We supply builders of assembly and inspection machines for clean rooms, who fit a robot arm into their own frames. They now ask for heavier handling, so we need a four-axis cleanroom SCARA robot.

1. Reach 800 mm, vertical stroke 390 mm, payload 20 kg. It must also press parts in with 250 N.
2. The tool must work as close as 250 mm to the robot's main axis.
3. With the stroke raised, the bare tool end stands at least 320 mm above the mounting face. Lowered, it reaches that face.
4. The tool turns at least 300° each way. A load of 0.8 kg m² about the tool axis makes half a turn within 1 s. Light loads are lifted at 2 m/s; full loads may move slowly.
5. Repeatability is ±0.03 mm.
6. Air cleanliness is ISO class 4. Our customers have a vacuum line for 10 mm tube.
7. The load must not drop when power fails.
8. It stands on four M12 bolts on a 200 mm square. The foot stays within 290 × 270 mm, the height within 1,250 mm and the mass within 55 kg.
9. Tools clamp on a 25 h7 round end over 30 mm, and their hoses need a 16 mm passage.
10. The outer arm offers the user a 15-pole and a 9-pole D-sub, an RJ45, two 8 mm and two 6 mm air lines.
11. Supply is 230 V single-phase, 2.4 kW. The controller stands in a separate cabinet.
12. We expect 1,500 a year. This is a middle-priced product: cost matters, but after accuracy and cleanliness. The maker machines parts and assembles by hand. It cuts no gear teeth, and tooling must pay for itself at this volume.

The designer's answer:

**What 20 kg at 800 mm asks**

1. The shaft and its fittings add 1.7 kg to the payload, so the lift holds 21.7 × 9.81 = 213 N. I let the load's inertia add at most 200 N along the shaft and 70 N m of sway about the elbow's bearing. The controller must keep to that.
2. At full reach, weight, thrust and sway tilt the shoulder bearing with 285 + 160 + 90 = 535 N m. The elbow bearing gets 127 + 90 + 70 = 287 N m. The thrust terms are 200 N × 0.8 m and 200 N × 0.45 m.
3. I split the reach into 350 and 450 mm. With the elbow folded to 152°, the inner radius is √(350² + 450² − 2 × 350 × 450 × cos 28°) = 216 mm.

**Two joints without backlash**

4. Both arm joints use bought strain-wave units of size 32. Their teeth run without backlash, which the repeatability needs, and the maker cuts no gears.
5. A cup-type unit allows 313 N m of tilt. That carries the elbow, but would fail at the shoulder's 535 N m. The shoulder therefore gets a hat-type unit for 580 N m. It hangs under a milled top plate, and a steel hub joins its output to arm 1.
6. Each motor comes off with its flange and wave generator while the reducer stays bolted. The shoulder's flange is flattened to 122 mm to pass the column's 128 mm hatch.

**One shaft that lifts and turns**

7. A separate screw beside a guide shaft would need 390 mm of travel plus a nut, and a yoke moving outside any simple seal. A hollow ball screw spline does both jobs on one 25 mm shaft. Its 18 mm bore passes the tool's hoses.
8. The spline nut lies lowest, nearest the tool's side load. The screw nut sits above it on a plate, with both belt pulleys between them. Turning the spline nut alone would screw the shaft up or down, so the lift motor follows the roll.
9. The 50 mm lead gives speed but lets a load run down. The lift and roll motors therefore have spring-applied brakes. Shoulder and elbow are upright hinges that carry no weight in their turning direction, and have none.

**Torque, axis by axis**

I ask for 4 m/s² at the tool with 20 kg stretched out. The inertias are estimates: 22 kg m² at the shoulder and 6 at the elbow.

| Axis | Needs | Gives |
|---|---|---|
| Shoulder, 750 W, 81:1 | 22 × 4 / 0.8 = 110 N m | 2.39 × 81 × 0.8 = 155, taken as 150 N m; peak held to 395 |
| Elbow, 520 W, 50:1 | 6 × 4 / 0.45 = 53 N m | 1.66 × 50 × 0.8 = 66 N m; peak 198 |
| Lift, 360 W, 2.1:1 belt | 250 N pressing | 1.15 × 2.1 × 2π / 0.05 × 0.9 = 273, taken as 270 N; peak 810 |
| Roll, 150 W, 21:1 | 0.8 × 4π = 10 N m for half a turn in 1 s | 9 N m rated, 21 peak |

The roll's peak puts 21 / 0.0334 = 630 N into its belt, whose meshing teeth bear about 670 N at full speed. That margin is thin, so the controller caps the torque.

**Keeping the room clean**

10. A lip seal on the shaft would rub over its greased ball grooves. I close the shaft with a bellows above and below the outer arm. Their far ends ride on sealed ball bearings, so the shaft turns without twisting them.
11. As the shaft drops 390 mm, the upper bellows shortens by what the lower one gains. A 50 × 52 mm window in the arm's floor lets the air change sides.
12. Base, bracket, conduit, hood and bellows form one room, and the customer's vacuum line draws on it. Hood and bracket cover therefore have plain joints. Rear plate and bracket lid have gaskets.

**Twelve lines past two joints**

13. Leading the lines through the joints would need a bore of about 31 mm, where the motors' 19 mm shafts run. The motors would have to move aside and drive through belts. I carry the lines in an arch outside instead.
14. Both conduit ends lie on joint axes, 350 mm apart in every pose. The arch keeps its 175 mm radius and swivels, while the lines twist inside it. The lines fill 342 of the bore's 755 mm², or 45%.
15. A cranked bracket behind the column brings the conduit over the shoulder axis.

**Bodies that suit 1,500 a year**

16. Base, bracket and outer arm are gravity die cast in A356 and milled at their seats. They need draft, generous roots and 1 to 2 mm of stock on the main milled faces. Welded boxes would need more labour and still need milling.
17. Arm 1 has one section all along, so it is sawn from a 6063-T6 extrusion, 95 mm high and 126 wide (130 over the side creases). A casting would need cores. Walls of 18 mm above and below the middle cell take the bending, and two 6 mm webs tie them together. I estimate 0.2 mm of sag at the tool from 20 kg.
18. The hood is moulded in PC-ABS, the other moulded covers in ABS. Sheet parts are laser-cut, and pulleys are turned from bought toothed bar.
19. The lift motor's heat goes through an 8 mm aluminium plate and three aluminium posts into the arm frame, at about 0.5 K/W.

**Ends of travel**

20. Rubber cushions meet a stop bolt about 1° past each arm range. Urethane bumpers end the stroke 2 mm past each working end, backed by collars and circlips.

**Making**

- Cast, then mill: base, bracket, arm 2.
- Saw, then mill: arm 1, with its underside as datum for the elbow seat.
- Turn: hub, flanges, posts, collars, pulleys.
- Laser-cut, and bend where needed: panels, connector shelf, motor plates, washers.
- Buy: servos, reducers, gearhead, ball screw spline, belts, bellows, conduit and fittings.

**Assembly and service**

1. Build the shoulder drive and reducer under the top plate, lower them into the base and bolt down.
2. Bolt arm 1 to the hub through its top opening.
3. Fit the elbow unit, ribbed plate, spline nut and posts to arm 2. Lower each motor, belt and nut pulley in together, the roll's first, and tension the roll's belt before the lift drive goes in.
4. Push the shaft up from below, grooved end first. Tension the lift's belt; fit bumpers, collars and circlips.
5. Bolt arm 2 to arm 1 from below. Fit board, conduit plate and user panel, and plug the harness in the open.
6. Fit hood, lower cover, bellows, arm covers, bracket and conduit. Close the base, then the bracket.

For service, the rear plate draws out 150 mm with its leads connected. No line is fixed to the hood.

**Check against the brief**

- Reach 800 mm, stroke 390 mm: met.
- Payload 20 kg: both arm bearings carry it within the controller's limits if its centre lies on the tool axis, the shoulder's at 535 of 580 N m and the elbow's at 287 of 313 N m. Both margins are only 8%, so the built arms must be weighed and the sums redone before release. A load off centre must move more gently. The spline nut's side load at full stroke is to be tested.
- Pressing 250 N: met, 270 N rated.
- Inner radius 250 mm: met, 216 mm, outside the barred zone named below.
- Tool end: met, 357 mm above the mounting face raised and 33 mm below it lowered.
- Tool turn: met, ±360°. Half a turn with 0.8 kg m² takes about 0.7 s at peak torque, so rests are needed between such turns.
- Lift speed 2 m/s: the drive is laid out for 2.3 m/s; to be tested.
- Repeatability and ISO class 4: to be tested.
- Load held without power: the lift's brake must hold 213 × 0.05 / 2π / 2.1 = 0.81 N m, and the roll's keeps the shaft from turning; to be tested. The parts list names no brake torques yet, and must ask for a lift brake above that figure and a roll brake above 213 × 0.05 / 2π / 21 = 0.08 N m. Both act through belts, so a torn belt lets the load down. The manual therefore has both belts changed every 8,000 hours of running, a first figure that an endurance test must confirm before release. It also has the load lowered or propped before anyone reaches under it.
- M12 pattern: met, four holes on a 200 mm square. Foot: met, 258 × 240 mm. Height: met, 1,126 mm, or about 1,140 with the stop's bumper squeezed. Mass: met, 48 kg.
- Tool end 25 h7: met, 31 mm free, with an 18 mm bore. User lines: met, with two D-subs, the RJ45 and four air lines on the outer arm's panel.
- Supply: motor ratings total 1,780 W, which leaves 620 W for losses; to be tested. Peak torques reach up to three times the rated ones, so the controller must also cap what the four drives draw together.
- Volume: the processes suit it. Price, and whether the tooling pays for itself: not costed; both need quotes for tools and bought parts.
- Arm stops: they take motor torque and slow overruns, not a full-speed hit with 20 kg. The controller therefore has a safety-rated watch on each arm's angle and speed. It needs shoulder and elbow motors whose encoders are safety-rated too. The nearer an arm is to its stop, the less speed the watch allows. Above that it trips the stop circuit, which brakes the arm early enough to meet its stop slowly. The braking distance with 20 kg is to be tested, and the watch's limits are set from it before release.

Trade-offs I accept, except the first two, which stay open:

- With both joints folded far to the same side, the outer arm could strike column or bracket. The controller must bar that zone, whose bounds have to be worked out before release.
- Some screw grips are short, and some assembly spots are tight. The grips need longer screws or deeper threads, and the spots more room for tools.
- The harness has no plug at the conduit's end on arm 2, so changing it means taking off the hood.
- Both belts run round the shaft, so changing them means taking off the hood and drawing out the shaft, with a sleeve in each nut to keep its balls in.

The model still has the short screw grips and tight assembly spots, and its parts list doesn't yet name brake torques or ask for safety-rated encoders on shoulder and elbow.

design.py (build123d, millimetres) builds the pieces and their assembly, and ends with product, the parts list, where each made piece names the folder of its shop programs. Its other words: bodies: what moves as one, the first standing still; joins: how the copies of a body hold; joints: a tree, each at 0 in the pose drawn; flexible: thin and springy; stops: copies that meet at the end of a range; loops: pins that close a linkage; couples: gears, screws, belts and cables; cables: drawn only; order: each copy with the way it comes from, and how far; show: about six seconds of the product at work; stands: false if it is held, hung or bolted down; mounted: what a wall, door or bench holds; set: formed after fitting; hosted: borne by the machine named in part_of; slings: cloth or cord fast to two bodies; yearly: how many are made in a year; spec: the ratings, loads, sizes and flows of such a product; drives: what moves each axis; tools: tool points with their payload; unit: two parts of one bought reducer or screw. Part 1 of 4:

FILE: design.py
"""Four-axis cleanroom SCARA robot: 800 mm reach, 390 mm stroke, 20 kg payload."""

import functools
import math

from build123d import *


# ---------------------------------------------------------------- axes
ARM1, ARM2, STROKE = 350, 450, 390
SHOULDER_RANGE, ELBOW_RANGE, ROLL_RANGE = 132, 152, 360
SHOULDER_RATIO, ELBOW_RATIO, GEARHEAD_RATIO, LEAD = 80, 50, 10, 50
PAYLOAD, QUILL_KG = 20, 1.7
THRUST_LIMIT, SWAY_LIMIT = 200, 70  # N along the shaft, and N m about the elbow's bearing: what the controller lets the load's inertia add to its weight

# ---------------------------------------------------------------- shop sizes
PITCH = {3: 0.5, 4: 0.7, 5: 0.8, 6: 1, 8: 1.25, 10: 1.5}
CLEAR = {3: 3.4, 4: 4.5, 5: 5.5, 6: 6.6, 8: 9, 10: 11}
FIT, LEAD_IN = 0.04, 0.5  # off the diameter of a pilot; chamfer of a seat
# Blind threads, by what they hold: size and depth
TAPS = {"top plate": (8, 17), "cover": (4, 8), "cap": (4, 9), "gear": (6, 13), "motor": (5, 10), "spline nut": (4, 11), "nut plate": (5, 17), "duct plate": (4, 10),
        "lift post": (6, 12), "disc": (3, 9), "flange": (5, 12)}
BEARING_PRESS = 0.012  # k5 and N7
DRAFT, STOCK = math.tan(math.radians(1.1)), 2  # castings
# Face O-rings: bore, cord, width and depth of the groove
GEAR_SEAL, MOTOR_SEAL, BRIM_SEAL, HUB_SEAL = (98, 2, 2.7, 1.5), (74, 1.5, 2.1, 1.15), (110, 1.5, 2.1, 1.15), (89, 1.5, 2.1, 1.15)

# ---------------------------------------------------------------- base (from the shoulder axis, at the table)
FOOT_REAR, FOOT_FRONT, FOOT_HALF, FOOT_T, FOOT_CORNER = -136, 120, 120, 20, 10
TABLE_PITCH, TABLE_HOLE, FOOT_ROOT_R = 200, 16, 1.8
COLUMN_REAR, COLUMN_FRONT, COLUMN_HALF, COLUMN_CORNER, COLUMN_TOP = -134, 99, 85, 38, 360
COLUMN_WALL, COLUMN_BACK_WALL, COLUMN_FLOOR, DECK_T, HAUNCH = 7, 10, 10, 14, 14
DECK_BORE, DECK_PLAY, SEAT_EDGE = 146, 0.22, COLUMN_HALF + 2
HATCH = (128, 36, 256, 12)  # width, from, to, corner
DUCT_WINDOW, COLUMN_EARTH = (52, 287, 338, 8), (20, 346)
EARTH_WASHER = (4.3, 8, 0.5)  # its teeth bite through the paint under an earth lug or a cover's screw
GASKET_GAP, GASKET_W, GASKET_T, GASKET_GROOVE = 2, 5, 2, (6, 1.4)
TOP_T, TOP_CORNER, SPIGOT_H, RECESS_W, RECESS_DEPTH = 19, 3, 3, 15, 8.5
TOP_SCREWS = [(x, s * y) for x, y in ((-119, 76), (-44, 76), (37, 76), (90, 30)) for s in (1, -1)]
ZERO_MARK = (2, 1.5, 8)  # the shoulder's zero, cut into the plate's left edge: width, depth, length
NOTCH_X, NOTCH_DEPTH, CUSHION_SEAT = -86.5, 17.5, 15.5  # the seat lies so far up the notch's rear flank
CUSHION = (16, 10, 8)  # length, thickness under the bolt, height
SHEET_T, REAR_PLATE_HALF, REAR_PLATE_Z, REAR_PLATE_NOTCH = 2, 84, (23, 358), (62, 275)
REAR_SCREWS = [(s * 78, z) for z in (48, 130, 251, 338) for s in (1, -1)]
POWER_GLAND, SIGNAL_GLAND, EXHAUST = (30, 152), (-30, 184), (0, 60)
REAR_AIR = {8: [(-20, 48), (20, 48)], 6: [(-40, 72), (40, 72)]}
REAR_SOCKETS = {"D-sub 15": (0, 98), "D-sub 9": (0, 120), "RJ45": (42, 205)}  # places across the plate
SHELF_Z, SHELF_L, SHELF_HALF, SHELF_LEG, SHELF_SCREWS = 230, 76, 57, 24, [(-48, 246), (48, 246)]
SHELF_PLUGS = {"Power": (-72, 0), "Signal": (-94, -36)}
SHELF_SLOT, SHELF_EARTH = (-97, 0, 22, 32), (-84, 46)

# ---------------------------------------------------------------- cranked bracket and conduit
BRACKET_FOOT, BRACKET_TOP, BRACKET_BACK, BRACKET_FRONT, BRACKET_NOSE = 277, 640, -187, -137.5, 26
BRACKET_HALF, BRACKET_FLARE, BRACKET_FLARE_Z, BRACKET_WALL, BRACKET_CEILING = 38, 60, (357, 394), 6, 628
BRACKET_KNEE, BRACKET_KNEE_R, BRACKET_RISE, BRACKET_TAPER = 547, 52, 30, math.tan(math.radians(1.5))
NECK_TAPER, SLOPE_TAPER = math.tan(math.radians(3)), math.tan(math.radians(2.4))  # the sides draw in from the back, and meet in a crease at the knee
BRACKET_EDGE_R, BRACKET_TOE_R, BRACKET_ROOM_R = 3, 6, 2
LID_FROM, LID_TO, LID_T, LID_SCREW_Y, LID_SCREW_END = (-151, 290), (BRACKET_BACK, 337), 1.5, 54, 5.5
LID_CORNER, LID_GASKET, LID_SEAT, LID_LAP, LID_LAND = 3, 1, 0.85, 5.5, 4.5  # gasket free and fitted; the lid laps the cover's foot
FLARE_WALL, BRACKET_FLOOR, BRACKET_WINDOW = 12, 294, (52, 295, 354, 8)  # the window also clears the column's earth lug
BRACKET_SCREWS = [(s * 37, z) for z in (303, 334) for s in (1, -1)]
COVER_T, COVER_FOOT, COVER_SCREW_Z, COVER_SCREW_X, COVER_SCREW_Y = 2.5, 339.8, 352, -37, 22
TRUNK_BACK, TIE_HEIGHTS = -165, (410, 485)  # the harness in the bracket
CONDUIT_D, CONDUIT_ROOT, CONDUIT_BORE, CONDUIT_PITCH, ARCH_Z = 39, 35, 31, 4.7, 800
FITTING_D, FITTING_AF, FITTING_H, FITTING_THREAD, FITTING_TAIL, FITTING_SEAT = 56, 52, 48, 36, 14, 20  # M36 x 1.5

# ---------------------------------------------------------------- elbow: size 32 cup-type strain-wave unit (from its mounting face, toward the output)
GEAR_D, GEAR_PILOT, GEAR_CIRCLE, GEAR_SCREWS = 138, 113, 125, 12
GEAR_FLANGE, GEAR_SPLINE, GEAR_BODY, GEAR_OUT, GEAR_RACE = 12, 34, 21, 27, 8
OUTPUT_D, OUTPUT_CIRCLE, OUTPUT_SCREWS, CUP_D = 80, 55, 8, 80
ADAPTER_T, ADAPTER_SPIGOT, ADAPTER_BORE, POST_CIRCLE = 15, 90, 58, 110
POST_ANGLES, TAB_ANGLE, EARTH_ANGLE = (60, 150, 210, 300), 180, 0
HEAD_NOTCH, FLANGE_ANGLES = 12, (30, -30, 120, -120)  # the motor flange clears the gear's screws, and has four of its own between them
WASHER_D, WASHER_T, GENERATOR_TOP = 28, 5, -13.5
CUP_CAM, RING_SPIGOT = (-27.5, -15.5), 94
CLAMP_RING = (34, 76, 5)  # under the heads of the output screws: bore, diameter, thickness

# ---------------------------------------------------------------- shoulder: size 32 hat-type unit, whose larger bearing takes the whole arm's moment
HAT_D, HAT_CIRCLE, HAT_PILOT, HAT_PILOT_H, HAT_BRIM, HAT_SEAT, HAT_SPIGOT_H = 142, 132, 120, 4, 3.6, 104, 2
HAT_RING, HAT_RACE, HAT_ROLLER, HAT_LIP, HAT_SPLINE, HAT_CAM = 110, -16, 6, (-9.5, -4.5), (-4, 10), (-7.5, 4.5)
HUB_RIM, HUB_CIRCLE, HUB_SCREWS, HUB_SPIGOT, HUB_FLANGE, HUB_THREAD, SHOULDER_EARTH_ANGLE = 116, 100, 16, 86, 7, 12, 90
HAT_FLANGE_ANGLES, HAT_FLANGE_FLATS = (30, -30, 150, -150), HATCH[0] - 6  # the flats let motor and flange pass the column's hatch

# ---------------------------------------------------------------- servo motors: flange, pilot, bolt circle, screw, flange thickness, length, shaft, shaft length
SERVOS = {"Shoulder": (80, 70, 90, 5, 8, 90, 19, 35), "Elbow": (80, 70, 90, 5, 8, 74, 19, 35), "Lift": (60, 50, 70, 5, 6, 72, 14, 30), "Roll": (40, 30, 46, 4, 5, 58, 8, 22)}
PILOT_H, ENCODER_H, GEARHEAD_H, SOCKET_OUT = 3, 22, 55, 12
BRAKES = {"Lift": (58, 28, 44), "Roll": (39, 26, 28)}  # holding brakes between motor and encoder: diameter, length, lining
OIL_SEALS = {"Shoulder": (23, 35, 7)}  # a lip seal in the pilot of the motor that stands under its gear's grease: shaft, diameter, width
KEYS = {19: (6, 20, 21), 14: (5, 20, 18)}  # DIN 6885 by shaft: width and height, length, middle above the motor's face
SHAFT_THREADS = {19: (6, 16), 14: (5, 12.5)}  # DIN 332 D in the end of a keyed shaft: size, depth

# ---------------------------------------------------------------- arm 1 (from the shoulder axis, at its underside)
ARM1_Z, ARM1_H, ARM1_HALF, ARM1_CREASE, ARM1_BULGE, ARM1_END = 381, 95, 63, 55, 2, 80
ARM1_WALL, ARM1_CELL, ARM1_WEB, ARM1_SIDE, ARM1_EDGE_WALL, CELL_R, ACCESS_D, SEAT_ROOT_R = 18, 83, 6, 4.5, 12, 3, 80, 0.5
SHOULDER_STOP, ELBOW_STOP = 124, 128
CAP_H, CAP_T, CAP_SCREW, CAP_BEVEL = 12, 3, 7, 7
DOME_L, DOME_W, DOME_RIM, DOME_D, DOME_H, DOME_T, DOME_SCREW, DOME_RAMP = 160, 108, 4.5, 90, 2.5, 2.5, (72, 46), 4
DISC_D, DISC_SEAT, DISC_T, DISC_CIRCLE = 104, 104.5, 3, 92

# ---------------------------------------------------------------- arm 2 (from the elbow axis, at its underside)
ARM2_Z, BAND_H, BAND_EDGE, BAND_TAPER = 487, 86, 4, 4.5
TAIL_CENTRE, TAIL_R, FLANK_R, NOSE_R = (-13, 16), 72, 2400, 63
RIM_INSET, FLOOR_T, GEAR_SEAT, SPLINE_SEAT = 10.5, 7, 13, 16
CROSS_RIBS, FLOOR_WINDOW = ((86, 40), (222, 24), (316, 24)), (352, 50, 52, 12)
NUT_PLATE_T, NUT_PLATE_R, NUT_PLATE_CHAMFER, NUT_PLATE_SCREWS = 10, 48.5, 2, [(-28, 46.5), (-58, 0), (-28, -46.5)]
SLEEVE_D, SLEEVE_L, SLEEVE_DEPTH, SLEEVES = 8, 10, 5.5, NUT_PLATE_SCREWS[::2]  # hollow dowels round the two side screws
LEDGE_R, LEDGE_W, LEDGE_ANGLES, LEDGE_RELIEF = 45.5, 16, (60, -60), (93, 13)  # ribs that carry the nut plate's front, milled back round the nut's flange
FIN_T, FIN_RING, FIN_HALF, FIN_END, FIN_RAMP, FIN_LIP = 9.5, 72, 45, 260, (221, 245), 2.5
FIN_FIRST, FIN_PITCH, FIN_GAP, FIN_DEPTH, FIN_GAPS, FIN_STOP, FIN_NOTCH = 153, 8, 4, 6, 9, 114, (24, 5)
FIN_DOWEL, DOWEL_D, DOWEL_L = (138, 0), 8, 16
FIN_SCREWS = [(-64, 0), (0, 64), (0, -64), (138, 30), (138, -30)]
HOOD_H, HOOD_WALL, HOOD_INSET, HOOD_DRAFT = 177, 3, 9.5, math.tan(math.radians(3))
ROOF = [(114, HOOD_H), (288, 126.5), (498, 39)]
HOOD_TIP, HOOD_NOSE_R, FACET_BLEND = 505, 30, 9
FACETS = [(80, 10, 10), (170, 10, 10), (260, 10, 10), (340, 10, 10), (400, 13, 15), (450, 23, 33), (510, 36, 44)]  # along, width, drop
HOOD_SCREWS = [(x, s * y) for x, y in ((-31, 71.5), (394, 57)) for s in (1, -1)]
ROOF_SCREWS = [(-40, 15), (-40, -15)]  # draw the roof down on to the duct plate
NECK_D, NECK_Z, NECK_TOP, TAIL_SCREW_Z = 46.6, 79, 94, 9
LAMP_X, LAMP_D, LAMP_THREAD = 50, 27, 22
PANEL_AT, PANEL_TILT, PANEL_SEAT_W, PANEL_WINDOW, PANEL_SCREW = (286, 134.2), 12, 94, (100, 74), (55, 33)
PANEL_L, PANEL_W, PANEL_T, PANEL_BEND, PANEL_RELIEF = 120, 84, 1.5, 56.5, 2  # it lies under the hood's window
LEG_W, LEG_FOOT, PANEL_POSTS = 50, (20, 110), [(352, 49), (352, -49)]  # the panel's leg, its foot's length and width, and the posts beside the belts
PANEL_AIR = {6: [(-38, 26), (18, -26)], 8: [(-15, 9), (-3, -9)]}
PANEL_SOCKETS = {"D-sub 15": (42, -16), "D-sub 9": (42, 20.5), "RJ45": (21, 18)}
PANEL_BUTTON, PANEL_EARTH = (-38, -28), (-8, 29)
PANEL_SEAT, CLINCH_NUT = 2.5, (4.2, 0.9, 6.3, 1.5)  # the seat's wall; the panel's M3 clinch nuts: shank and its length, body and its height
BLUE_REAR, BLUE_R, BLUE_WALL, BLUE_STEPS, BLUE_SLOPE, BLUE_NECK = -140, (41.5, 38.5, 34.5), 2.5, (3, 15, 28, 42), (-32, -118), 57
BLUE_SCREWS = [(x, s * 45) for x in (2, -119) for s in (1, -1)]
DUCT_T, POST_AF, POST_STUD = 3, 10, 8
TIE_SCREW, TIE_DROP, TIE_FOOT = (-38, 0), 15.5, 3  # the harness under the duct plate
DUCT_Z = BAND_H + HOOD_H - HOOD_WALL - DUCT_T
ADAPTER_TOP = GEAR_SEAT + GEAR_SPLINE + ADAPTER_T
TAB_W, TAB_T = 16, 4

# ---------------------------------------------------------------- belt drives (AT5)
BELT_PITCH, BELT_TEETH, BELT_W, BELT_T, SMALL_TEETH, BIG_TEETH = 5, 150, 20, 1.5, 20, 42
MODULE, CORD_DEPTH = BELT_PITCH / math.pi, 0.61
GROOVE_FLOOR, GROOVE_DEPTH, FLANK_ANGLE, GROOVE_R = 2.5, 1.1, 25, 0.4  # AT5 groove without backlash, as on toothed bar
PULLEY_W, PULLEY_CUP, PULLEY_WEB, PULLEY_BORE = 21, 10, 4.5, 26
HUB_D, HUB_H, CHEEK_PLAY, STAKE_H = 24, 8, 0.2, 0.4
# Cheeks: seat, diameter, thickness; bore and diameter of the lip that is rolled over each
CHEEKS = {"Motor": (26, 36, 1.5, HUB_D, 27.2), "Nut": (60, 72, 1, 57, 61.4)}
END_WASHER, END_WASHER_Z = (19, 5), 4.5  # diameter, thickness; its seat in the motor pulley lies 0.5 beyond the shaft's end
ROLL_PULLEY_Z, LIFT_PULLEY_Z, DRIVE_Y = 27, 52, 35
DRIVE_PLATE_T, LIFT_PLATE_T, DRIVE_FACE, DRIVE_POSTS, DRIVE_SLOT = 4, 8, 35, [(-44, 22), (-44, -22), (47, 0)], 6
LIFT_POST, ROLL_POST, BOARD_POST, TENSION_WASHER = 60, 40, 70, (6.4, 12, 1.6)
LIFT_POST_AF, LIFT_STUD, LIFT_RELIEF = 17, (8, 11), (6.1, 2.5)  # stud: thread, length; relief: diameter, width
SPACERS = {4: (7, 6), 6: (10, 8)}  # by thread: across flats, length of the stud
BOARD_X, BOARD_L, BOARD_W, BOARD_T, BOARD_CORNER, BOARD_HOLE, BOARD_Z = 270, 78, 60, 1.6, 2, (32, 23), 82
BOARD_SOCKETS = {"Trunk": (12.5, 24, 12, 0), "Lift encoder": (-19, 24, 5, 0), "Lift brake": (-6.5, 24, 3, 0), "Elbow encoder": (-34, -5, 5, 90), "Lamp": (-34, 9, 2, 90),
                 "Roll encoder": (-19, -24, 5, 0), "Roll brake": (-5, -24, 3, 0), "Button": (14, -24, 2, 0)}  # x, y, poles, turn (JST PH)

# ---------------------------------------------------------------- shaft, nuts and bellows
SHAFT_D, SHAFT_BORE, TIP_Z, SHAFT_L, TOOL_L = 25, 18, 357, 769, 31
# Rotary nuts: body, flange, bolt circle, screw, length, pulley circle, nose, flange thickness, ring length, nose length
NUTS = {"Spline": (62, 78, 70, 4, 71, 45, 54, 7, 28, 21), "Screw": (72, 92, 81, 5, 65, 38, 50, 8, 28, 23)}
NUT_BALL, COLLAR_POCKET, BUMPER_BORE = 5, 6, SHAFT_D + 1
COLLAR_D, COLLAR_H, COLLAR_SLIT, COLLAR_SCREW, BUMPER_T, OVERTRAVEL = 38, 10, 1.5, (15.8, 4), 28, 2
CIRCLIP_T, CIRCLIP_GROOVE = 1.2, (23.9, 1.3)  # DIN 471 for a 25 mm shaft
GROOVES_FROM, HELIX_ANGLE = 80, 150
END_HUB_H, END_SEAT, END_HUB_L, END_SCREW_Z, END_GROOVE, END_CLIP = 10, 11.5, 19, 4, (8, 10, 27.4), (2.1, 28)  # groove for DIN 7993 A 30
END_BEARING, CUFF_D, CUFF_RING, CUFF_STOP = (30, 37, 4), 42, (10.5, 23), 13.5  # 6706-2RS
END_SHOULDER, CUFF_BORE = 32, 35  # each touches one ring of the bearing
BELLOWS_D, BELLOWS_ROOT, UPPER_FOLDS, CLOTH_T, BAND_W = 88, 49, 35, 0.38, 8
LOWER_FOLDS = 26
CUFF_FREE, CUFF_T = 1.3, 1  # a cuff's thickness, free and under its band

# Sockets: flange length and width, screw pitch, shell length and width, depth behind the flange, height before it
SOCKETS = {"D-sub 15": (39, 12.5, 33.3, 24.7, 7.9, 14, 6), "D-sub 9": (31, 12.5, 25, 16.3, 7.9, 14, 6), "RJ45": (32, 19, 25, 16, 15, 18, 3),
           "Power": (62, 18, 55, 46, 15, 14, 14), "Signal": (38, 16, 32, 24, 13, 12, 14)}
D_SUB_CUT_OUTS, D_SUB_LEAN = {"D-sub 15": (28.8, 11.4), "D-sub 9": (20.5, 11.4)}, 10  # IEC 60807-3, mounted from behind
JACK_AF, JACK_H, JACK_STUD = 4.75, 4, 6
AIR_THREAD, ELBOW_DROP, UNION_TAIL = {6: 12, 8: 14, 10: 16}, 18, 16
GLANDS = {"Power": (25, 33, 39, 13), "Signal": (20, 27, 33, 9)}  # thread, across flats, height, cable


# ================================================================ modelling helpers
def polar(r, angle):
    return r * math.cos(math.radians(angle)), r * math.sin(math.radians(angle))


def bolt_circle(count, d, start=0):
    return [polar(d / 2, start + 360 * k / count) for k in range(count)]


def four(x, y):
    return [(x, y), (-x, y), (-x, -y), (x, -y)]


def shifted(points, dx, dy=0):
    return [(x + dx, y + dy) for x, y in points]


def both_sides(half):
    """An outline from its half at +y."""
    return [*half, *((p[0], -p[1], *p[2:]) for p in reversed(half) if p[1])]


def corner_arc(before, corner, after, r):
    """Start, middle and end of the arc that rounds a corner."""
    u, v = (before - corner).normalized(), (after - corner).normalized()
    half = math.radians(u.get_angle(v)) / 2
    return corner + u * (r / math.tan(half)), corner + (u + v).normalized() * (r / math.sin(half) - r), corner + v * (r / math.tan(half))


def outline(points):
    """A face through corners (x, y) or (x, y, radius)."""
    spots = [Vector(p[0], p[1]) for p in points]
    turns = [corner_arc(spots[k - 1], spots[k], spots[(k + 1) % len(spots)], p[2]) if len(p) > 2 and p[2] else (spots[k],) for k, p in enumerate(points)]
    edges = []
    for turn, following in zip(turns, turns[1:] + turns[:1]):
        if len(turn) == 3:
            edges.append(Edge.make_three_point_arc(*turn))
        if (turn[-1] - following[0]).length > 1e-6:
            edges.append(Edge.make_line(turn[-1], following[0]))
    return Face(Wire(edges))


def rectangle(length, width, r=0, x=0, y=0):
    return outline([(x + a, y + b, r) for a, b in four(length / 2, width / 2)])


def hexagon(across):
    return outline(bolt_circle(6, across / math.cos(math.pi / 6)))


def level(z, face):
    return Pos(0, 0, z) * face


def prism(face, z0, z1, on=Plane.XY, mode=Mode.ADD):
    extrude(on.location * level(z0, face), z1 - z0, dir=on.z_dir, mode=mode)


def turned(profile, at=((0, 0),), on=Plane.XY, mode=Mode.ADD):
    """Revolves a profile of (radius, z) about upright axes."""
    solid = Solid.revolve(Plane.XZ.location * outline(profile), 360, Axis.Z)
    add([on.location * Pos(x, y) * solid for x, y in at], mode=mode)


def rod(d, z0, z1, at=((0, 0),), on=Plane.XY, mode=Mode.ADD):
    with Locations(*[on.location * Pos(x, y, (z0 + z1) / 2) for x, y in at]):
        Cylinder(d / 2, abs(z1 - z0), mode=mode)


def hole(d, z0, z1, at=((0, 0),), on=Plane.XY):
    rod(d, z0, z1, at, on, Mode.SUBTRACT)


def seat(d, mouth, floor, at=((0, 0),), root=0):
    """A bore with its lead-in."""
    step = math.copysign(LEAD_IN, floor - mouth)
    turned([(0, mouth), (d / 2 + LEAD_IN, mouth), (d / 2, mouth + step), (d / 2, floor, root), (0, floor)], at, mode=Mode.SUBTRACT)


def tap_drill(size):
    return round(size - PITCH[size] + 0.01, 1)


def tapped(size, depth, z, at=((0, 0),), on=Plane.XY, way=-1):
    """Blind threads that start at z and run down (or up), drilled two pitches deeper."""
    end, drilled, core = z + way * depth, z + way * (depth + 2 * PITCH[size]), tap_drill(size) / 2
    turned([(0, z), (size / 2, z), (size / 2, end), (core, end), (core, drilled), (0, drilled)], at, on, Mode.SUBTRACT)


def countersunk(size, face, back, at):
    """Holes for ISO 10642 screws."""
    r, cone = CLEAR[size] / 2, 1.12 * size
    turned([(0, face), (cone, face), (r, face + math.copysign(cone - r, back - face)), (r, back), (0, back)], at, mode=Mode.SUBTRACT)


def boss(d, z0, z1, at):
    """Takes a cast boss, with its draft and root radius, out of a room."""
    root = d / 2 + (z1 - z0) * DRAFT * 1.5
    for place in at:
        turned([(0, z0 - 1), (root + 4, z0 - 1), (root, z0 + 0.8, 3.5), (d / 2, z1), (0, z1)], [place], mode=Mode.SUBTRACT)


def ring_profile(bore, d, z0, z1):
    return [(bore / 2, z0), (d / 2, z0), (d / 2, z1), (bore / 2, z1)]


def make_ring(bore, d, height):
    with BuildPart() as ring:
        turned(ring_profile(bore, d, 0, height))
    return ring.part


SIDE = Plane.XZ  # x along, y up, z toward the viewer
ACROSS = Plane.YZ  # x across, y up, z forward
BACK = ACROSS.offset(COLUMN_REAR)


# ================================================================ base
def column_plan(rear, crown=0):
    """Draft from the parting in the middle plane crowns the front by under 1 mm"""
    flat = COLUMN_HALF - COLUMN_CORNER
    nose = [(COLUMN_FRONT + flat * DRAFT, 0)] if crown else []
    tail = [(rear - COLUMN_HALF * DRAFT, 0)] if crown else []
    return outline(both_sides([*tail, (rear, COLUMN_HALF), (COLUMN_FRONT - COLUMN_CORNER, COLUMN_HALF, 3), (COLUMN_FRONT, flat, 4), *nose]))


def window(width, z0, z1, r, grow=0):
    return rectangle(width + 2 * grow, z1 - z0 + 2 * grow, r + grow, y=(z0 + z1) / 2)


def crowned(half, z0, z1):
    return outline([(half, z0), (half, z1), (0, z1 + half * DRAFT), (-half, z1), (-half, z0), (0, z0 - half * DRAFT)])


def base_skin():
    crown = FOOT_HALF * DRAFT
    with BuildPart() as skin:
        prism(outline(both_sides([(FOOT_REAR - crown, 0), (FOOT_REAR, FOOT_HALF), (FOOT_FRONT - FOOT_CORNER, FOOT_HALF), (FOOT_FRONT + 1, FOOT_HALF - FOOT_CORNER - 1),
                                  (FOOT_FRONT + 1 + crown, 0)])), -10, 30)
        prism(crowned(FOOT_HALF + 1, -STOCK, FOOT_T + 1.1), -200, 200, ACROSS, Mode.INTERSECT)
        prism(column_plan(COLUMN_REAR - STOCK + 0.5, crown=True), COLUMN_FLOOR, COLUMN_TOP + STOCK)
        fillet(skin.edges().filter_by(lambda e: FOOT_T < e.center().Z < FOOT_T + 4 and COLUMN_REAR < e.center().X < COLUMN_FRONT + 2 and 1 < abs(e.center().Y) < SEAT_EDGE),
               FOOT_ROOT_R)
    return skin.part


def base_core(prints=8):
    """The room in the column, with what reaches through deck and back."""
    half, front, rear, top = COLUMN_HALF - COLUMN_WALL, COLUMN_FRONT - COLUMN_WALL, COLUMN_REAR + COLUMN_BACK_WALL, COLUMN_TOP - DECK_T
    corner = COLUMN_CORNER - COLUMN_WALL * (2 - math.sqrt(2))
    with BuildPart() as core:
        prism(outline(both_sides([(rear, half, 10), (front - corner, half, 8), (front, half - corner, 8)])), COLUMN_FLOOR, top)
        fillet(core.edges().group_by(Axis.Z)[0], 5)
        prism(outline([(s * y, z, r) for s, y, z, r in ((1, half + 4, 0, 0), (1, half + 4, top - HAUNCH - 4, 0), (1, half - HAUNCH - 4, top + 4, 0),
                                                        (-1, half - HAUNCH - 4, top + 4, 0), (-1, half + 4, top - HAUNCH - 4, 0), (-1, half + 4, 0, 0))]), -200, 200, ACROSS,
              Mode.INTERSECT)
        prism(outline([(-200, 0), (front + 4, 0), (front + 4, top - HAUNCH - 4), (front - HAUNCH - 4, top + 4), (-200, top + 4)]), -100, 100, SIDE, Mode.INTERSECT)
        rod(DECK_BORE - 2 * STOCK, top - HAUNCH - 2, COLUMN_TOP + prints)
        for opening in (HATCH, DUCT_WINDOW):
            prism(window(*opening), -prints, COLUMN_BACK_WALL + 5, BACK)
    return core.part


def make_base():
    with BuildPart() as base:
        add(base_skin())
        add(base_core(), mode=Mode.SUBTRACT)
        prism(rectangle(400, 400), -10, 0, mode=Mode.SUBTRACT)
        prism(rectangle(400, 400), COLUMN_TOP, COLUMN_TOP + 10, mode=Mode.SUBTRACT)
        prism(rectangle(20, 400, x=FOOT_FRONT + 10), 0, 30, mode=Mode.SUBTRACT)
        prism(window(400, FOOT_T, COLUMN_TOP + 10, 0), -10, 0, BACK, Mode.SUBTRACT)
        for side in (1, -1):  # bolt seats
            prism(rectangle(400, 50, y=side * (SEAT_EDGE + 25)), FOOT_T, FOOT_T + 6, mode=Mode.SUBTRACT)
        hole(TABLE_HOLE, 0, FOOT_T, four(TABLE_PITCH / 2, TABLE_PITCH / 2))
        seat(DECK_BORE, COLUMN_TOP, COLUMN_TOP - DECK_T - HAUNCH)
        tapped(*TAPS["top plate"], COLUMN_TOP, TOP_SCREWS)
        tapped(*TAPS["cover"], 0, [*REAR_SCREWS, COLUMN_EARTH], BACK, 1)
        hole(6, 0, COLUMN_BACK_WALL + 1, BRACKET_SCREWS, BACK)
        prism(gasket_face(GASKET_GROOVE[0]), 0, GASKET_GROOVE[1], BACK, Mode.SUBTRACT)
    return base.part


def gasket_face(width):
    middle = GASKET_GAP + GASKET_GROOVE[0] / 2
    return Face(window(*HATCH, middle + width / 2).outer_wire(), [window(*HATCH, middle - width / 2).outer_wire()])


def make_rear_gasket():
    with BuildPart() as gasket:
        prism(gasket_face(GASKET_W), 0, GASKET_T)
    return gasket.part


def top_plan():
    with BuildSketch() as plan:
        add(column_plan(COLUMN_REAR + 0.5))
        chamfer(plan.vertices().group_by(Axis.X)[0], TOP_CORNER)
        for side in (1, -1):  # the stop bolt runs into these notches
            add(outline([(NOTCH_X, side * (COLUMN_HALF - NOTCH_DEPTH), 6.5), *((NOTCH_X + s * (NOTCH_DEPTH + 5), side * (COLUMN_HALF + 5)) for s in (1, -1))]),
                mode=Mode.SUBTRACT)
    return plan.face()


def make_top_plate():
    with BuildPart() as plate:
        prism(top_plan(), 0, TOP_T)
        r = (DECK_BORE - DECK_PLAY) / 2
        turned([(0, -SPIGOT_H), (r - LEAD_IN, -SPIGOT_H), (r, LEAD_IN - SPIGOT_H), (r, 0), (0, 0)])
        with BuildSketch(Plane.XY.offset(TOP_T)):
            for x, y in TOP_SCREWS:
                with Locations(Location((x, y), recess_way(x, y))):
                    SlotCenterPoint((10, 0), (0, 0), RECESS_W)
        extrude(amount=-RECESS_DEPTH, mode=Mode.SUBTRACT)
        hole(CLEAR[8], 0, TOP_T, TOP_SCREWS)
        seat(HAT_PILOT, -SPIGOT_H, TOP_T)
        tapped(*TAPS["gear"], -SPIGOT_H, HAT_HOLES, way=1)
        width, depth, length = ZERO_MARK
        prism(rectangle(width, 2 * length, width / 2, y=COLUMN_HALF), TOP_T - depth, TOP_T, mode=Mode.SUBTRACT)
    return plate.part


def recess_way(x, y):
    """Each screw recess opens toward the nearest edge."""
    return 0 if x > COLUMN_FRONT - COLUMN_CORNER else math.copysign(90, y)


def make_cushion():
    with BuildPart() as cushion:
        prism(rectangle(*CUSHION[:2], 1), 0, CUSHION[2])
    return cushion.part


def d_shape(length, width, r):
    short = length / 2 - width * math.tan(math.radians(D_SUB_LEAN))
    return outline([(length / 2, width / 2, r), (-length / 2, width / 2, r), (-short, -width / 2, r), (short, -width / 2, r)])


def socket_holes(kind, x, y, thickness, turn=0):
    """Cut-out and screw holes of a panel socket; a D-sub's holes open into its cut-out."""
    _, _, pitch, length, width, _, _ = SOCKETS[kind]
    on = Plane(Location((x, y), turn))
    if kind in D_SUB_CUT_OUTS:
        prism(d_shape(*D_SUB_CUT_OUTS[kind], 2), 0, thickness, on, Mode.SUBTRACT)
        prism(rectangle(pitch + 3.2, 3.2, 1.6), 0, thickness, on, Mode.SUBTRACT)
    else:
        prism(rectangle(length + 0.4, width + 0.4, 1), 0, thickness, on, Mode.SUBTRACT)
        hole(3.2, 0, thickness, [(-pitch / 2, 0), (pitch / 2, 0)], on)


def make_connector_plate():
    (z0, z1), (notch, floor) = REAR_PLATE_Z, REAR_PLATE_NOTCH
    half = [(REAR_PLATE_HALF, z0, 3), (REAR_PLATE_HALF, z1, 3), (notch, z1, 3), (notch, floor, 3)]
    with BuildPart() as plate:
        prism(outline([*half, *((-y, z, r) for y, z, r in reversed(half))]), 0, SHEET_T)
        hole(CLEAR[4], 0, SHEET_T, REAR_SCREWS + SHELF_SCREWS)
        hole(25.4, 0, SHEET_T, [POWER_GLAND])  # M25 gland
        hole(20.4, 0, SHEET_T, [SIGNAL_GLAND])  # M20 gland
        for tube, places in {**REAR_AIR, 10: [EXHAUST]}.items():
            hole(AIR_THREAD[tube] + 0.4, 0, SHEET_T, places)
        for kind, (y, z) in REAR_SOCKETS.items():
            socket_holes(kind, y, z, SHEET_T)
    return plate.part


def angle_profile(foot, leg, lean=0, t=SHEET_T):
    """A sheet bent once: the foot lies on z = 0 along +x, and the leg rises from x = 0, leaning toward the foot."""
    slope = math.tan(math.radians(lean))
    top, way = Vector(leg * slope, leg), Vector(1, -slope).normalized() * t
    return outline([(0, 0, 2 * t), (foot, 0), (foot, t), (t * slope + way.length * math.hypot(1, slope), t, t), (top.X + way.X, top.Y + way.Y), (top.X, top.Y)])


def make_connector_shelf():
    x, y, length, width = SHELF_SLOT
    with BuildPart() as shelf:
        prism(angle_profile(SHELF_L, SHELF_LEG), -SHELF_HALF, SHELF_HALF, SIDE)
        prism(rectangle(length, width, 4, x - COLUMN_REAR, y), 0, SHEET_T, mode=Mode.SUBTRACT)
        for kind, (x, y) in SHELF_PLUGS.items():
            socket_holes(kind, x - COLUMN_REAR, y, SHEET_T, 90)
        hole(CLEAR[4], 0, SHEET_T, shifted([SHELF_EARTH], -COLUMN_REAR))
        hole(CLEAR[4], 0, SHEET_T, shifted(SHELF_SCREWS, 0, -SHELF_Z), ACROSS)
    return shelf.part


# ================================================================ cranked bracket (from the shoulder axis, at the table)
def on_slope(x, lift=0):
    """The point of the bracket's sloping back at x, or that far above it."""
    rise = math.radians(BRACKET_RISE)
    return x - lift * math.sin(rise), BRACKET_KNEE + (x - BRACKET_BACK) * math.tan(rise) + lift * math.cos(rise)


def bracket_back(lift=0):
    knee = BRACKET_KNEE + lift * math.tan(math.radians(45 - BRACKET_RISE / 2))
    return [(BRACKET_BACK - lift, LID_TO[1]), (BRACKET_BACK - lift, knee, BRACKET_KNEE_R + lift), on_slope(-31, lift)]


def bracket_width(neck, flare, foot=260, toe=0):
    """What lies between the bracket's sides, which taper away from its upright and its sloping back."""
    def section(x):
        less, waist = (x - BRACKET_BACK) * BRACKET_TAPER, neck - (x - BRACKET_BACK) * NECK_TAPER
        half = [(flare - less, foot + less, toe), (flare - less, BRACKET_FLARE_Z[0] - less, 8), (waist, BRACKET_FLARE_Z[1] - less, 20), (waist, 660)]
        return ACROSS.offset(x).location * outline([*half, *((-p[0], *p[1:]) for p in reversed(half))])
    with BuildPart() as width:
        loft([section(-200), section(40)], ruled=True)
        slope = Plane((BRACKET_BACK, 0, BRACKET_KNEE), (0, 1, 0), (math.cos(math.radians(BRACKET_RISE)), 0, math.sin(math.radians(BRACKET_RISE))))
        prism(outline([(s * (neck + up * SLOPE_TAPER), up) for s, up in ((1, -100), (1, 20), (-1, 20), (-1, -100))]), -30, 280, slope)
    return width.part


BRACKET_LOWER_BACK = [(-149, BRACKET_FOOT - 2), LID_FROM]
BRACKET_CAP = (-53, 34, BRACKET_HALF + 2)  # from, to, half width; it runs out at the parting


def belly_edges(body, *spots):
    """The edges of the belly that pass nearest to these (x, z) on either side; a fillet runs on from them to the knee."""
    return [body.edges().sort_by(lambda edge: edge.distance_to((x, side * BRACKET_HALF, z)))[0] for x, z in spots for side in (1, -1)]


def bracket_skin():
    top, rear = BRACKET_TOP + 1, on_slope(-31)[0]
    belly = [(BRACKET_NOSE, 589, 12), (6, 569, 16), (-12, 568, 30), (-26, 561.2, 8), (-31, 557.7, 8), (-70, 540.3, 8), (-77, 538.8, 8),
             (BRACKET_FRONT, 512, 40), (BRACKET_FRONT, COLUMN_TOP + TOP_T + 1)]
    with BuildPart() as skin:
        prism(outline([(COLUMN_REAR + 1.5, BRACKET_FOOT - 2), *BRACKET_LOWER_BACK, *bracket_back(), (rear, top + 1.2), (BRACKET_NOSE, top), *belly,
                       (COLUMN_REAR + 1.5, COLUMN_TOP + TOP_T - 5)]), -70, 70, SIDE)
        add(bracket_width(BRACKET_HALF, BRACKET_FLARE, BRACKET_FOOT - 1.4, BRACKET_TOE_R), mode=Mode.INTERSECT)
        fillet(belly_edges(skin, (BRACKET_FRONT, 450), (-100, 528)), BRACKET_EDGE_R)
        with BuildPart() as cap:
            x0, x1, half = BRACKET_CAP
            prism(outline(both_sides([(x0 - 1, half + 1), (x1 - 10, half - 1, 3), (x1, half - 11, 3)])), 600, 660)
            prism(outline([on_slope(x0), (x1 + 1, 629), (x1 + 1, top - 0.2), (rear, top + 1.2), on_slope(rear)]), -70, 70, SIDE, Mode.INTERSECT)
    return skin.part


def bracket_room():
    wall = BRACKET_WALL
    floor = [(BRACKET_NOSE - 0.5 - wall, 591, 8), (2.5, 575, 12), (-13.5, 574, 45), (BRACKET_FRONT - wall, 516, 45), (BRACKET_FRONT - wall, BRACKET_FLOOR, 3)]
    with BuildPart() as room:
        prism(outline([(-195, BRACKET_FLOOR - 1.5), (-195, 650), (-43, 650), (-43, BRACKET_CEILING - 0.3), (BRACKET_NOSE - 0.5 - wall, BRACKET_CEILING - 1.8, 3), *floor]), -70,
              70, SIDE)
        add(bracket_width(BRACKET_HALF - wall, BRACKET_FLARE - FLARE_WALL), mode=Mode.INTERSECT)
        fillet(belly_edges(room, (BRACKET_FRONT - wall, 450), (-80, 545)), BRACKET_ROOM_R)
        loft([BACK.offset(x).location * window(*BRACKET_WINDOW, grow) for x, grow in ((-14, 0.6), (3, 0))], ruled=True)
    return room.part


def slope_plane(lift=0):
    x, z = on_slope(COVER_SCREW_X, lift)
    return Plane(Location((x, 0, z), (0, -BRACKET_RISE, 0)))


LID_L = math.dist(LID_FROM, LID_TO)
LID = Plane(((LID_FROM[0] + LID_TO[0]) / 2, 0, (LID_FROM[1] + LID_TO[1]) / 2), (0, 1, 0), (LID_FROM[1] - LID_TO[1], 0, LID_TO[0] - LID_FROM[0]))
LID_SCREWS = four(LID_SCREW_Y, LID_L / 2 - LID_SCREW_END)
LID_OUTLINE, LID_OPENING = (2 * BRACKET_FLARE - 1, LID_L + LID_LAP - 0.5, -(LID_LAP + 0.5) / 2), (2 * (BRACKET_FLARE - FLARE_WALL), LID_L - 2 * LID_LAND)
COVER_TOP_SCREWS = [(0, COVER_SCREW_Y), (0, -COVER_SCREW_Y)]
COVER_LOW_SCREWS = [(LID_SCREW_Y, COVER_SCREW_Z), (-LID_SCREW_Y, COVER_SCREW_Z)]


def make_bracket():
    with BuildPart() as bracket:
        add(bracket_skin())
        add(bracket_room(), mode=Mode.SUBTRACT)
        prism(window(200, 260, 400, 0), 0, 5, BACK, Mode.SUBTRACT)
        prism(rectangle(200, 200), BRACKET_TOP, BRACKET_TOP + 5, mode=Mode.SUBTRACT)
        hole(FITTING_THREAD, BRACKET_CEILING - 5, BRACKET_TOP)  # M36 x 1.5 for the conduit fitting
        hole(CLEAR[6], -10, 0, BRACKET_SCREWS, BACK)
        tapped(*TAPS["cap"], 0, LID_SCREWS, LID)
        tapped(*TAPS["cover"], BRACKET_BACK, COVER_LOW_SCREWS, ACROSS, 1)
        hole(4, -BRACKET_WALL - 4, 0, COVER_TOP_SCREWS, slope_plane())
    return bracket.part


def cover_blisters(wall=0):
    """Two blisters give the harness room where it turns."""
    with BuildPart() as blisters:
        x0, z0 = on_slope(-56 - 0.2 * wall, COVER_T - wall)
        prism(outline([(x0 + 14, z0 + 0.5), (-69 + 0.3 * wall, z0 - 0.5, 4), (-111 + 0.75 * wall, 600.2 - 0.7 * wall, 6), on_slope(-116 + wall, -6)]), -40, 40, SIDE)
        prism(outline(both_sides([(-125, 21 - wall), (-35, 27 - wall)])), 560, 640, mode=Mode.INTERSECT)
        loft([ACROSS.offset(x + wall).location * window(56, 378, 447, 10, grow - 0.4 * wall) for x, grow in ((BRACKET_BACK - 1.5, 1), (BRACKET_BACK - 8, -8))], ruled=True)
    return blisters.part


def cover_side(lift):
    """All that lies before the bracket's back, lifted."""
    low, knee, high = bracket_back(lift)
    return outline([(low[0], 200), knee, on_slope(60, lift), (80, 200)])

def cover_shell():
    """The cover as it leaves the mould."""
    with BuildPart() as cover:
        prism(cover_side(COVER_T), -70, 70, SIDE)
        add(cover_blisters())
        prism(cover_side(0), -70, 70, SIDE, Mode.SUBTRACT)
        add(cover_blisters(COVER_T), mode=Mode.SUBTRACT)
        add(bracket_width(BRACKET_HALF - 0.3, BRACKET_FLARE - 0.3), mode=Mode.INTERSECT)
        prism(outline([(-200, COVER_FOOT), (-32, COVER_FOOT + 3.5), (-32, 650), (-200, 650)]), -70, 70, SIDE, Mode.INTERSECT)
        hole(CLEAR[4], BRACKET_BACK - 5, BRACKET_BACK, COVER_LOW_SCREWS, ACROSS)
    return cover.part


def make_bracket_cover():
    with BuildPart() as cover:
        add(cover_shell())
        hole(CLEAR[4], 0, 5, COVER_TOP_SCREWS, slope_plane())
    return cover.part


def lid_plan():
    length, width, shift = LID_OUTLINE
    return rectangle(length, width, LID_CORNER, y=shift)


def make_bracket_lid():
    with BuildPart() as lid:
        prism(lid_plan(), 0, LID_T)
        hole(CLEAR[4], 0, LID_T, LID_SCREWS)
    return lid.part


def make_lid_gasket():
    """Lies on the bracket's floor and sides, and at the top on the cover's foot."""
    with BuildPart() as gasket:
        prism(lid_plan(), 0, LID_GASKET)
        prism(rectangle(*LID_OPENING, LID_CORNER), 0, LID_GASKET, mode=Mode.SUBTRACT)
        hole(CLEAR[4], 0, LID_GASKET, LID_SCREWS)
    return gasket.part


CONDUIT_ENDS = (BRACKET_TOP + FITTING_SEAT, ARM2_Z + DUCT_Z + DUCT_T + FITTING_SEAT)
CONDUIT_L = 2 * ARCH_Z - sum(CONDUIT_ENDS) + math.pi * ARM1 / 2
CONDUIT_RIBS = round(CONDUIT_L / CONDUIT_PITCH)


def make_conduit():
    """Corrugated polyamide conduit, from the shoulder axis at the table."""
    r, first, length, ribs = ARM1 / 2, CONDUIT_ENDS[0], CONDUIT_L, CONDUIT_RIBS
    up = ARCH_Z - first

    def hoop(s, d):
        turn = min(max(s - up, 0) / r, math.pi)
        place = (r - r * math.cos(turn), 0, min(first + s, ARCH_Z) + r * math.sin(turn) - max(s - up - math.pi * r, 0))
        return Wire.make_circle(d / 2, Plane(place, (0, 1, 0), (math.sin(turn), 0, math.cos(turn))))

    outer = [hoop((k + part) * length / ribs, d) for k in range(ribs) for part, d in ((0, CONDUIT_ROOT), (0.25, CONDUIT_D), (0.75, CONDUIT_D))] + [hoop(length, CONDUIT_ROOT)]
    inner = [hoop(s, CONDUIT_BORE) for s in (0, *(up + math.pi * r * k / 24 for k in range(25)), length)]
    ends = [Face(outer[k], [inner[k]]) for k in (0, -1)]
    return Solid(Shell([*Shell.make_loft(outer, ruled=True).faces(), *Shell.make_loft(inner, ruled=True).faces(), *ends])).fix()


def make_conduit_fitting():
    r, thread, bore = FITTING_D / 2, FITTING_THREAD / 2, CONDUIT_BORE / 2 + 0.2
    with BuildPart() as fitting:
        turned([(bore, -FITTING_TAIL), (thread, -FITTING_TAIL), (thread, 0), (r - 0.5, 0), (r - 0.5, 6), (r - 2.5, 7), (r - 2.5, 11), (r, 12), (r, FITTING_H - 7),
                (r - 5, FITTING_H), (20.6, FITTING_H), (20.6, FITTING_H - 4), (23.1, FITTING_H - 4), (23.1, FITTING_SEAT - 3.1), (bore, FITTING_SEAT - 3.1)])
        hole(5, 19, FITTING_H, bolt_circle(16, FITTING_D + 2.6))
        prism(Face(Wire.make_circle(FITTING_D), [hexagon(FITTING_AF).outer_wire()]), 0, 19, mode=Mode.SUBTRACT)
    return fitting.part


def make_conduit_swivel():
    """The sleeve that turns in the fitting and grips the conduit's last ribs."""
    r, claw = CONDUIT_D / 2 + 0.05, FITTING_SEAT + 4 * CONDUIT_L / CONDUIT_RIBS
    with BuildPart() as sleeve:
        turned([(CONDUIT_BORE / 2, FITTING_SEAT - 3), (23, FITTING_SEAT - 3), (23, FITTING_H - 4.1), (r, FITTING_H - 4.1), (r, claw + 1), (r - 0.6, claw + 0.3),
                (r - 0.6, claw - 0.75), (r, claw - 0.75), (r, FITTING_SEAT), (CONDUIT_BORE / 2, FITTING_SEAT)])
    return sleeve.part


# ================================================================ strain-wave joints and servo motors
GEAR_HOLES = bolt_circle(GEAR_SCREWS, GEAR_CIRCLE, 15)
HAT_HOLES = bolt_circle(GEAR_SCREWS, HAT_CIRCLE, 15)
HUB_HOLES = bolt_circle(HUB_SCREWS, HUB_CIRCLE)
OUTPUT_HOLES = bolt_circle(OUTPUT_SCREWS, OUTPUT_CIRCLE, 22.5)
POST_HOLES = [polar(POST_CIRCLE / 2, a) for a in POST_ANGLES]
ADAPTER_HOLES = [*POST_HOLES, polar(POST_CIRCLE / 2, TAB_ANGLE), polar(POST_CIRCLE / 2, EARTH_ANGLE)]
MOTOR_FACE = -GEAR_SPLINE - ADAPTER_T
# Motor flanges: diameter, spigot and its height, O-ring, the gear's screws, further threads, width
FLANGES = {"Shoulder": (HAT_D, HAT_SEAT, HAT_SPIGOT_H, BRIM_SEAL, HAT_HOLES, [polar(POST_CIRCLE / 2, SHOULDER_EARTH_ANGLE)], HAT_FLANGE_FLATS),
           "Elbow": (GEAR_D, ADAPTER_SPIGOT, SPIGOT_H, GEAR_SEAL, GEAR_HOLES, ADAPTER_HOLES, GEAR_D)}
FLANGE_HOLES = {"Shoulder": [polar(HAT_CIRCLE / 2, a) for a in HAT_FLANGE_ANGLES], "Elbow": [polar(GEAR_CIRCLE / 2, a) for a in FLANGE_ANGLES]}
FLANGE_THREAD_END = TAPS["flange"][1] - GEAR_SPLINE
HUB_TOP = GEAR_OUT - HAT_SPLINE[1]


def seal_groove(seal, z, way):
    bore, cord, width, depth = seal
    turned(ring_profile(bore + cord - width, bore + cord + width, z, z + way * depth), mode=Mode.SUBTRACT)


def make_gear_housing():
    """Outer ring of the crossed-roller bearing."""
    r = (GEAR_PILOT - FIT) / 2
    with BuildPart() as housing:
        turned([(44, -GEAR_FLANGE), (GEAR_D / 2, -GEAR_FLANGE), (GEAR_D / 2, 0), (r, 0), (r, GEAR_BODY - 1), (r - 1, GEAR_BODY), (47, GEAR_BODY), (47, 15), (44, 15), (44, 13),
                (49, GEAR_RACE), (44, 3)])
        turned(ring_profile(88, RING_SPIGOT - FIT / 2, 0.5 - GEAR_FLANGE - SPIGOT_H, -GEAR_FLANGE))  # centres the circular spline
        hole(CLEAR[6], -GEAR_FLANGE, 0, GEAR_HOLES)
        seal_groove(GEAR_SEAL, -GEAR_FLANGE, 1)
    return housing.part


def make_output_flange():
    r = (OUTPUT_D - FIT) / 2
    with BuildPart() as flange:
        turned([(13, 2), (43.95, 2), (43.95, 3.05), (48.9, GEAR_RACE), (43.95, 12.95), (43.95, 14.5), (r, 14.5), (r, GEAR_OUT - LEAD_IN), (r - LEAD_IN, GEAR_OUT), (13, GEAR_OUT)])
        hole(10, GEAR_OUT - 19, GEAR_OUT, OUTPUT_HOLES)
    return flange.part


def make_flexspline():
    r, rim = CUP_D / 2, SPIGOT_H + 1 - GEAR_SPLINE
    with BuildPart() as cup:
        turned([(0, -3), (24, -3), (26, -0.8), (r, -0.8, 2), (r, rim), (r + 1.4, rim), (r + 1.4, -GEAR_FLANGE - 2), (r + 0.8, -GEAR_FLANGE - 1), (r + 0.8, 0, 2.8), (26, 0),
                (26, 2), (0, 2)])
    return cup.part


def make_circular_spline():
    with BuildPart() as spline:
        turned(ring_profile(CUP_D + 3, GEAR_D, -GEAR_SPLINE, -GEAR_FLANGE))
        seat(ADAPTER_SPIGOT, -GEAR_SPLINE, SPIGOT_H + 0.5 - GEAR_SPLINE)
        seat(RING_SPIGOT, -GEAR_FLANGE, -GEAR_FLANGE - SPIGOT_H)
        hole(CLEAR[6], -GEAR_SPLINE, -GEAR_FLANGE, GEAR_HOLES)
        hole(TAPS["flange"][0], -GEAR_SPLINE, FLANGE_THREAD_END, FLANGE_HOLES["Elbow"])
    return spline.part


def make_hat_housing():
    """Outer ring of the shoulder's crossed-roller bearing."""
    r, pilot, foot, (low, high) = HAT_RING / 2, (HAT_PILOT - FIT) / 2, HAT_BRIM - GEAR_SPLINE, HAT_LIP
    with BuildPart() as housing:
        turned([(r, foot), (HAT_D / 2, foot), (HAT_D / 2, 0), (pilot, 0), (pilot, HAT_PILOT_H - LEAD_IN), (pilot - LEAD_IN, HAT_PILOT_H), (r + 1, HAT_PILOT_H), (r + 1, high),
                (HAT_PILOT / 2, high), (HAT_PILOT / 2, low), (r, low), (r, HAT_RACE + HAT_ROLLER), (r + HAT_ROLLER, HAT_RACE), (r, HAT_RACE - HAT_ROLLER)])
        hole(CLEAR[6], foot, 0, HAT_HOLES)
        hole(TAPS["flange"][0], foot, FLANGE_THREAD_END, FLANGE_HOLES["Shoulder"])
    return housing.part


def make_hat_inner_ring():
    r, bore, ridge, foot = HAT_RING / 2 - 0.05, CUP_D / 2 + 2, HAT_ROLLER - 0.05, HAT_RACE - 10
    with BuildPart() as ring:
        turned([(bore, foot), (r, foot), (r, HAT_RACE - ridge), (r + ridge, HAT_RACE), (r, HAT_RACE + ridge), (r, HAT_SPLINE[0]), (bore, HAT_SPLINE[0])])
    return ring.part


def make_hat_flexspline():
    """Its brim stands still, screwed to the outer ring."""
    r, brim, (low, high) = CUP_D / 2, HAT_BRIM - GEAR_SPLINE, HAT_SPLINE
    with BuildPart() as hat:
        turned([(HAT_SEAT / 2, -GEAR_SPLINE), (HAT_D / 2, -GEAR_SPLINE), (HAT_D / 2, brim), (r + 0.8, brim, 2), (r + 0.8, low), (r + 1.4, low + 1), (r + 1.4, high - 5),
                (r, high - 5), (r, brim - 0.8, 2.8), (HAT_SEAT / 2, brim - 0.8)])
        hole(CLEAR[6], -GEAR_SPLINE, brim, HAT_HOLES)
        hole(CLEAR[5], -GEAR_SPLINE, brim, FLANGE_HOLES["Shoulder"])
    return hat.part


def make_hat_spline():
    """The circular spline is the shoulder's output."""
    low, high = HAT_SPLINE
    with BuildPart() as spline:
        turned(ring_profile(CUP_D + 3, HAT_RING - 0.1, low, high))
        seat(HUB_SPIGOT, high, high - SPIGOT_H - 0.5)
        seal_groove(HUB_SEAL, high, -1)
        hole(6, high - HUB_THREAD, high, HUB_HOLES)
    return spline.part


def make_shoulder_hub():
    """Closes the grease room and carries arm 1; it bears on the circular spline at z = 0."""
    spigot, pilot = (HUB_SPIGOT - FIT) / 2, (OUTPUT_D - FIT) / 2
    with BuildPart() as hub:
        turned([(0, -SPIGOT_H), (spigot - LEAD_IN, -SPIGOT_H), (spigot, LEAD_IN - SPIGOT_H), (spigot, 0), (HUB_RIM / 2, 0), (HUB_RIM / 2, HUB_FLANGE), (pilot, HUB_FLANGE),
                (pilot, HUB_TOP - LEAD_IN), (pilot - LEAD_IN, HUB_TOP), (0, HUB_TOP)])
        hole(CLEAR[6], 0, HUB_FLANGE, HUB_HOLES)  # size 32 hat unit: sixteen M6 on 100
        hole(10, -SPIGOT_H, HUB_TOP, OUTPUT_HOLES)
    return hub.part


def make_clamp_ring():
    """Spreads the output screws' preload over the aluminium of arm 1."""
    bore, d, thickness = CLAMP_RING
    with BuildPart() as ring:
        turned(ring_profile(bore, d, 0, thickness))
        hole(CLEAR[10], 0, thickness, OUTPUT_HOLES)
    return ring.part


def keyway(shaft, z0, z1):
    """DIN 6885 keyway in a hub, toward +x."""
    width = KEYS[shaft][0]
    prism(rectangle(keyway_reach(shaft), width, x=keyway_reach(shaft) / 2), z0, z1, mode=Mode.SUBTRACT)


def keyway_reach(shaft):
    return (shaft + KEYS[shaft][0]) / 2 - 0.2


def make_wave_generator(z0, z1):
    """Oval cam with its thin ball bearing."""
    shaft = SERVOS["Shoulder"][6]
    with BuildPart() as cam:
        with BuildSketch(Plane.XY.offset(z0)):
            Ellipse(CUP_D / 2 - 0.1, CUP_D / 2 - 1.1)
            Circle(36.5, mode=Mode.SUBTRACT)
            Circle(31)
        extrude(amount=z1 - z0)
        with Locations(Pos(0, 0, (z0 + z1) / 2)), PolarLocations(33.75, 15):
            Sphere(3.4)
        rod(36, MOTOR_FACE + 2 * PILOT_H, max(z1, GENERATOR_TOP))
        hole(WASHER_D + 1, GENERATOR_TOP, GEAR_OUT)
        hole(shaft, MOTOR_FACE, 0)
        keyway(shaft, MOTOR_FACE, 0)
    return cam.part


def make_generator_washer():
    return make_ring(CLEAR[6], WASHER_D, WASHER_T)


def motor_holes(axis):
    return bolt_circle(4, SERVOS[axis][2], 45)


def make_adapter(axis):
    """Between motor (below, z = 0) and gear. It comes off with motor and wave generator, and the gear stays bolted to its arm."""
    d, pilot, height, seal, gear_holes, others, width = FLANGES[axis]
    spigot, top = (pilot - FIT) / 2, ADAPTER_T + height
    with BuildPart() as flange:
        turned([(ADAPTER_BORE / 2, 0), (d / 2, 0), (d / 2, ADAPTER_T), (spigot, ADAPTER_T), (spigot, top - LEAD_IN), (spigot - LEAD_IN, top), (ADAPTER_BORE / 2, top)])
        seat(SERVOS[axis][1], 0, PILOT_H + 1)  # 80 mm servo flange: pilot 70, M5 on 90
        seal_groove(seal, ADAPTER_T, -1)
        seal_groove(MOTOR_SEAL, 0, 1)
        hole(CLEAR[5], 0, ADAPTER_T, FLANGE_HOLES[axis])
        tapped(*TAPS["motor"], 0, motor_holes(axis) + others, way=1)
        with BuildSketch():
            for x, y in gear_holes:
                with Locations(Location((x, y), math.degrees(math.atan2(y, x)))):
                    SlotCenterPoint((HEAD_NOTCH, 0), (0, 0), HEAD_NOTCH)
        extrude(amount=ADAPTER_T, mode=Mode.SUBTRACT)
        if width < d:
            prism(rectangle(2 * d, width), 0, top, mode=Mode.INTERSECT)
    return flange.part


def make_motor_flange():
    return make_adapter("Elbow")


def make_shoulder_flange():
    return make_adapter("Shoulder")


def motor_tail(axis):
    """Where the encoder begins."""
    return -SERVOS[axis][5] - (BRAKES[axis][1] if axis in BRAKES else 0)


def motor_room(axis):
    """Diameter, front and rear of the room for stator and rotor."""
    frame, _, _, _, flange, length, _, _ = SERVOS[axis]
    return frame * 0.85, -flange - 4, 8 - length


def power_socket(axis):
    frame, length = SERVOS[axis][0], SERVOS[axis][5]
    return Vector(frame / 2 + SOCKET_OUT / 2, -frame * 0.15, 12 - length)


def encoder_socket(axis):
    return Vector(SERVOS[axis][0] / 2 + SOCKET_OUT / 2, SERVOS[axis][0] * 0.15, -ENCODER_H / 2)


def make_motor(axis):
    """Servo housing: flange face at z = 0, shaft toward +z."""
    frame, pilot, circle, screw, flange, length, shaft, _ = SERVOS[axis]
    room, front, rear = motor_room(axis)
    socket, relief = power_socket(axis), circle / 2 * math.sqrt(0.5) - screw + 0.2
    with BuildPart() as motor:
        prism(rectangle(frame, frame, frame / 12), -length, 0)
        for x, y in four(relief + 20, relief + 20):
            prism(rectangle(40, 40, screw - 0.2, x, y), -length, -flange, mode=Mode.SUBTRACT)
        rod(pilot - FIT, 0, PILOT_H)
        prism(rectangle(SOCKET_OUT + 2, 12, 1, socket.X - 1, socket.Y), socket.Z - 7, socket.Z + 7)
        hole(room, rear, front)
        hole(shaft + 4.1, -length, PILOT_H)
        hole(CLEAR[screw], -flange, 0, motor_holes(axis))
        if axis in OIL_SEALS:
            _, d, width = OIL_SEALS[axis]
            hole(d, PILOT_H - width, PILOT_H)
    return motor.part


def make_stator(axis):
    room, front, rear = motor_room(axis)
    with BuildPart() as stator:
        turned([(room * 0.3, rear + 6), (room * 0.33, rear + 6), (room * 0.33, rear + 1, 2), (room * 0.46, rear + 1, 2), (room * 0.46, rear + 6), (room / 2, rear + 6),
                (room / 2, front - 6), (room * 0.46, front - 6), (room * 0.46, front - 1, 2), (room * 0.33, front - 1, 2), (room * 0.33, front - 6), (room * 0.3, front - 6)])
    return stator.part
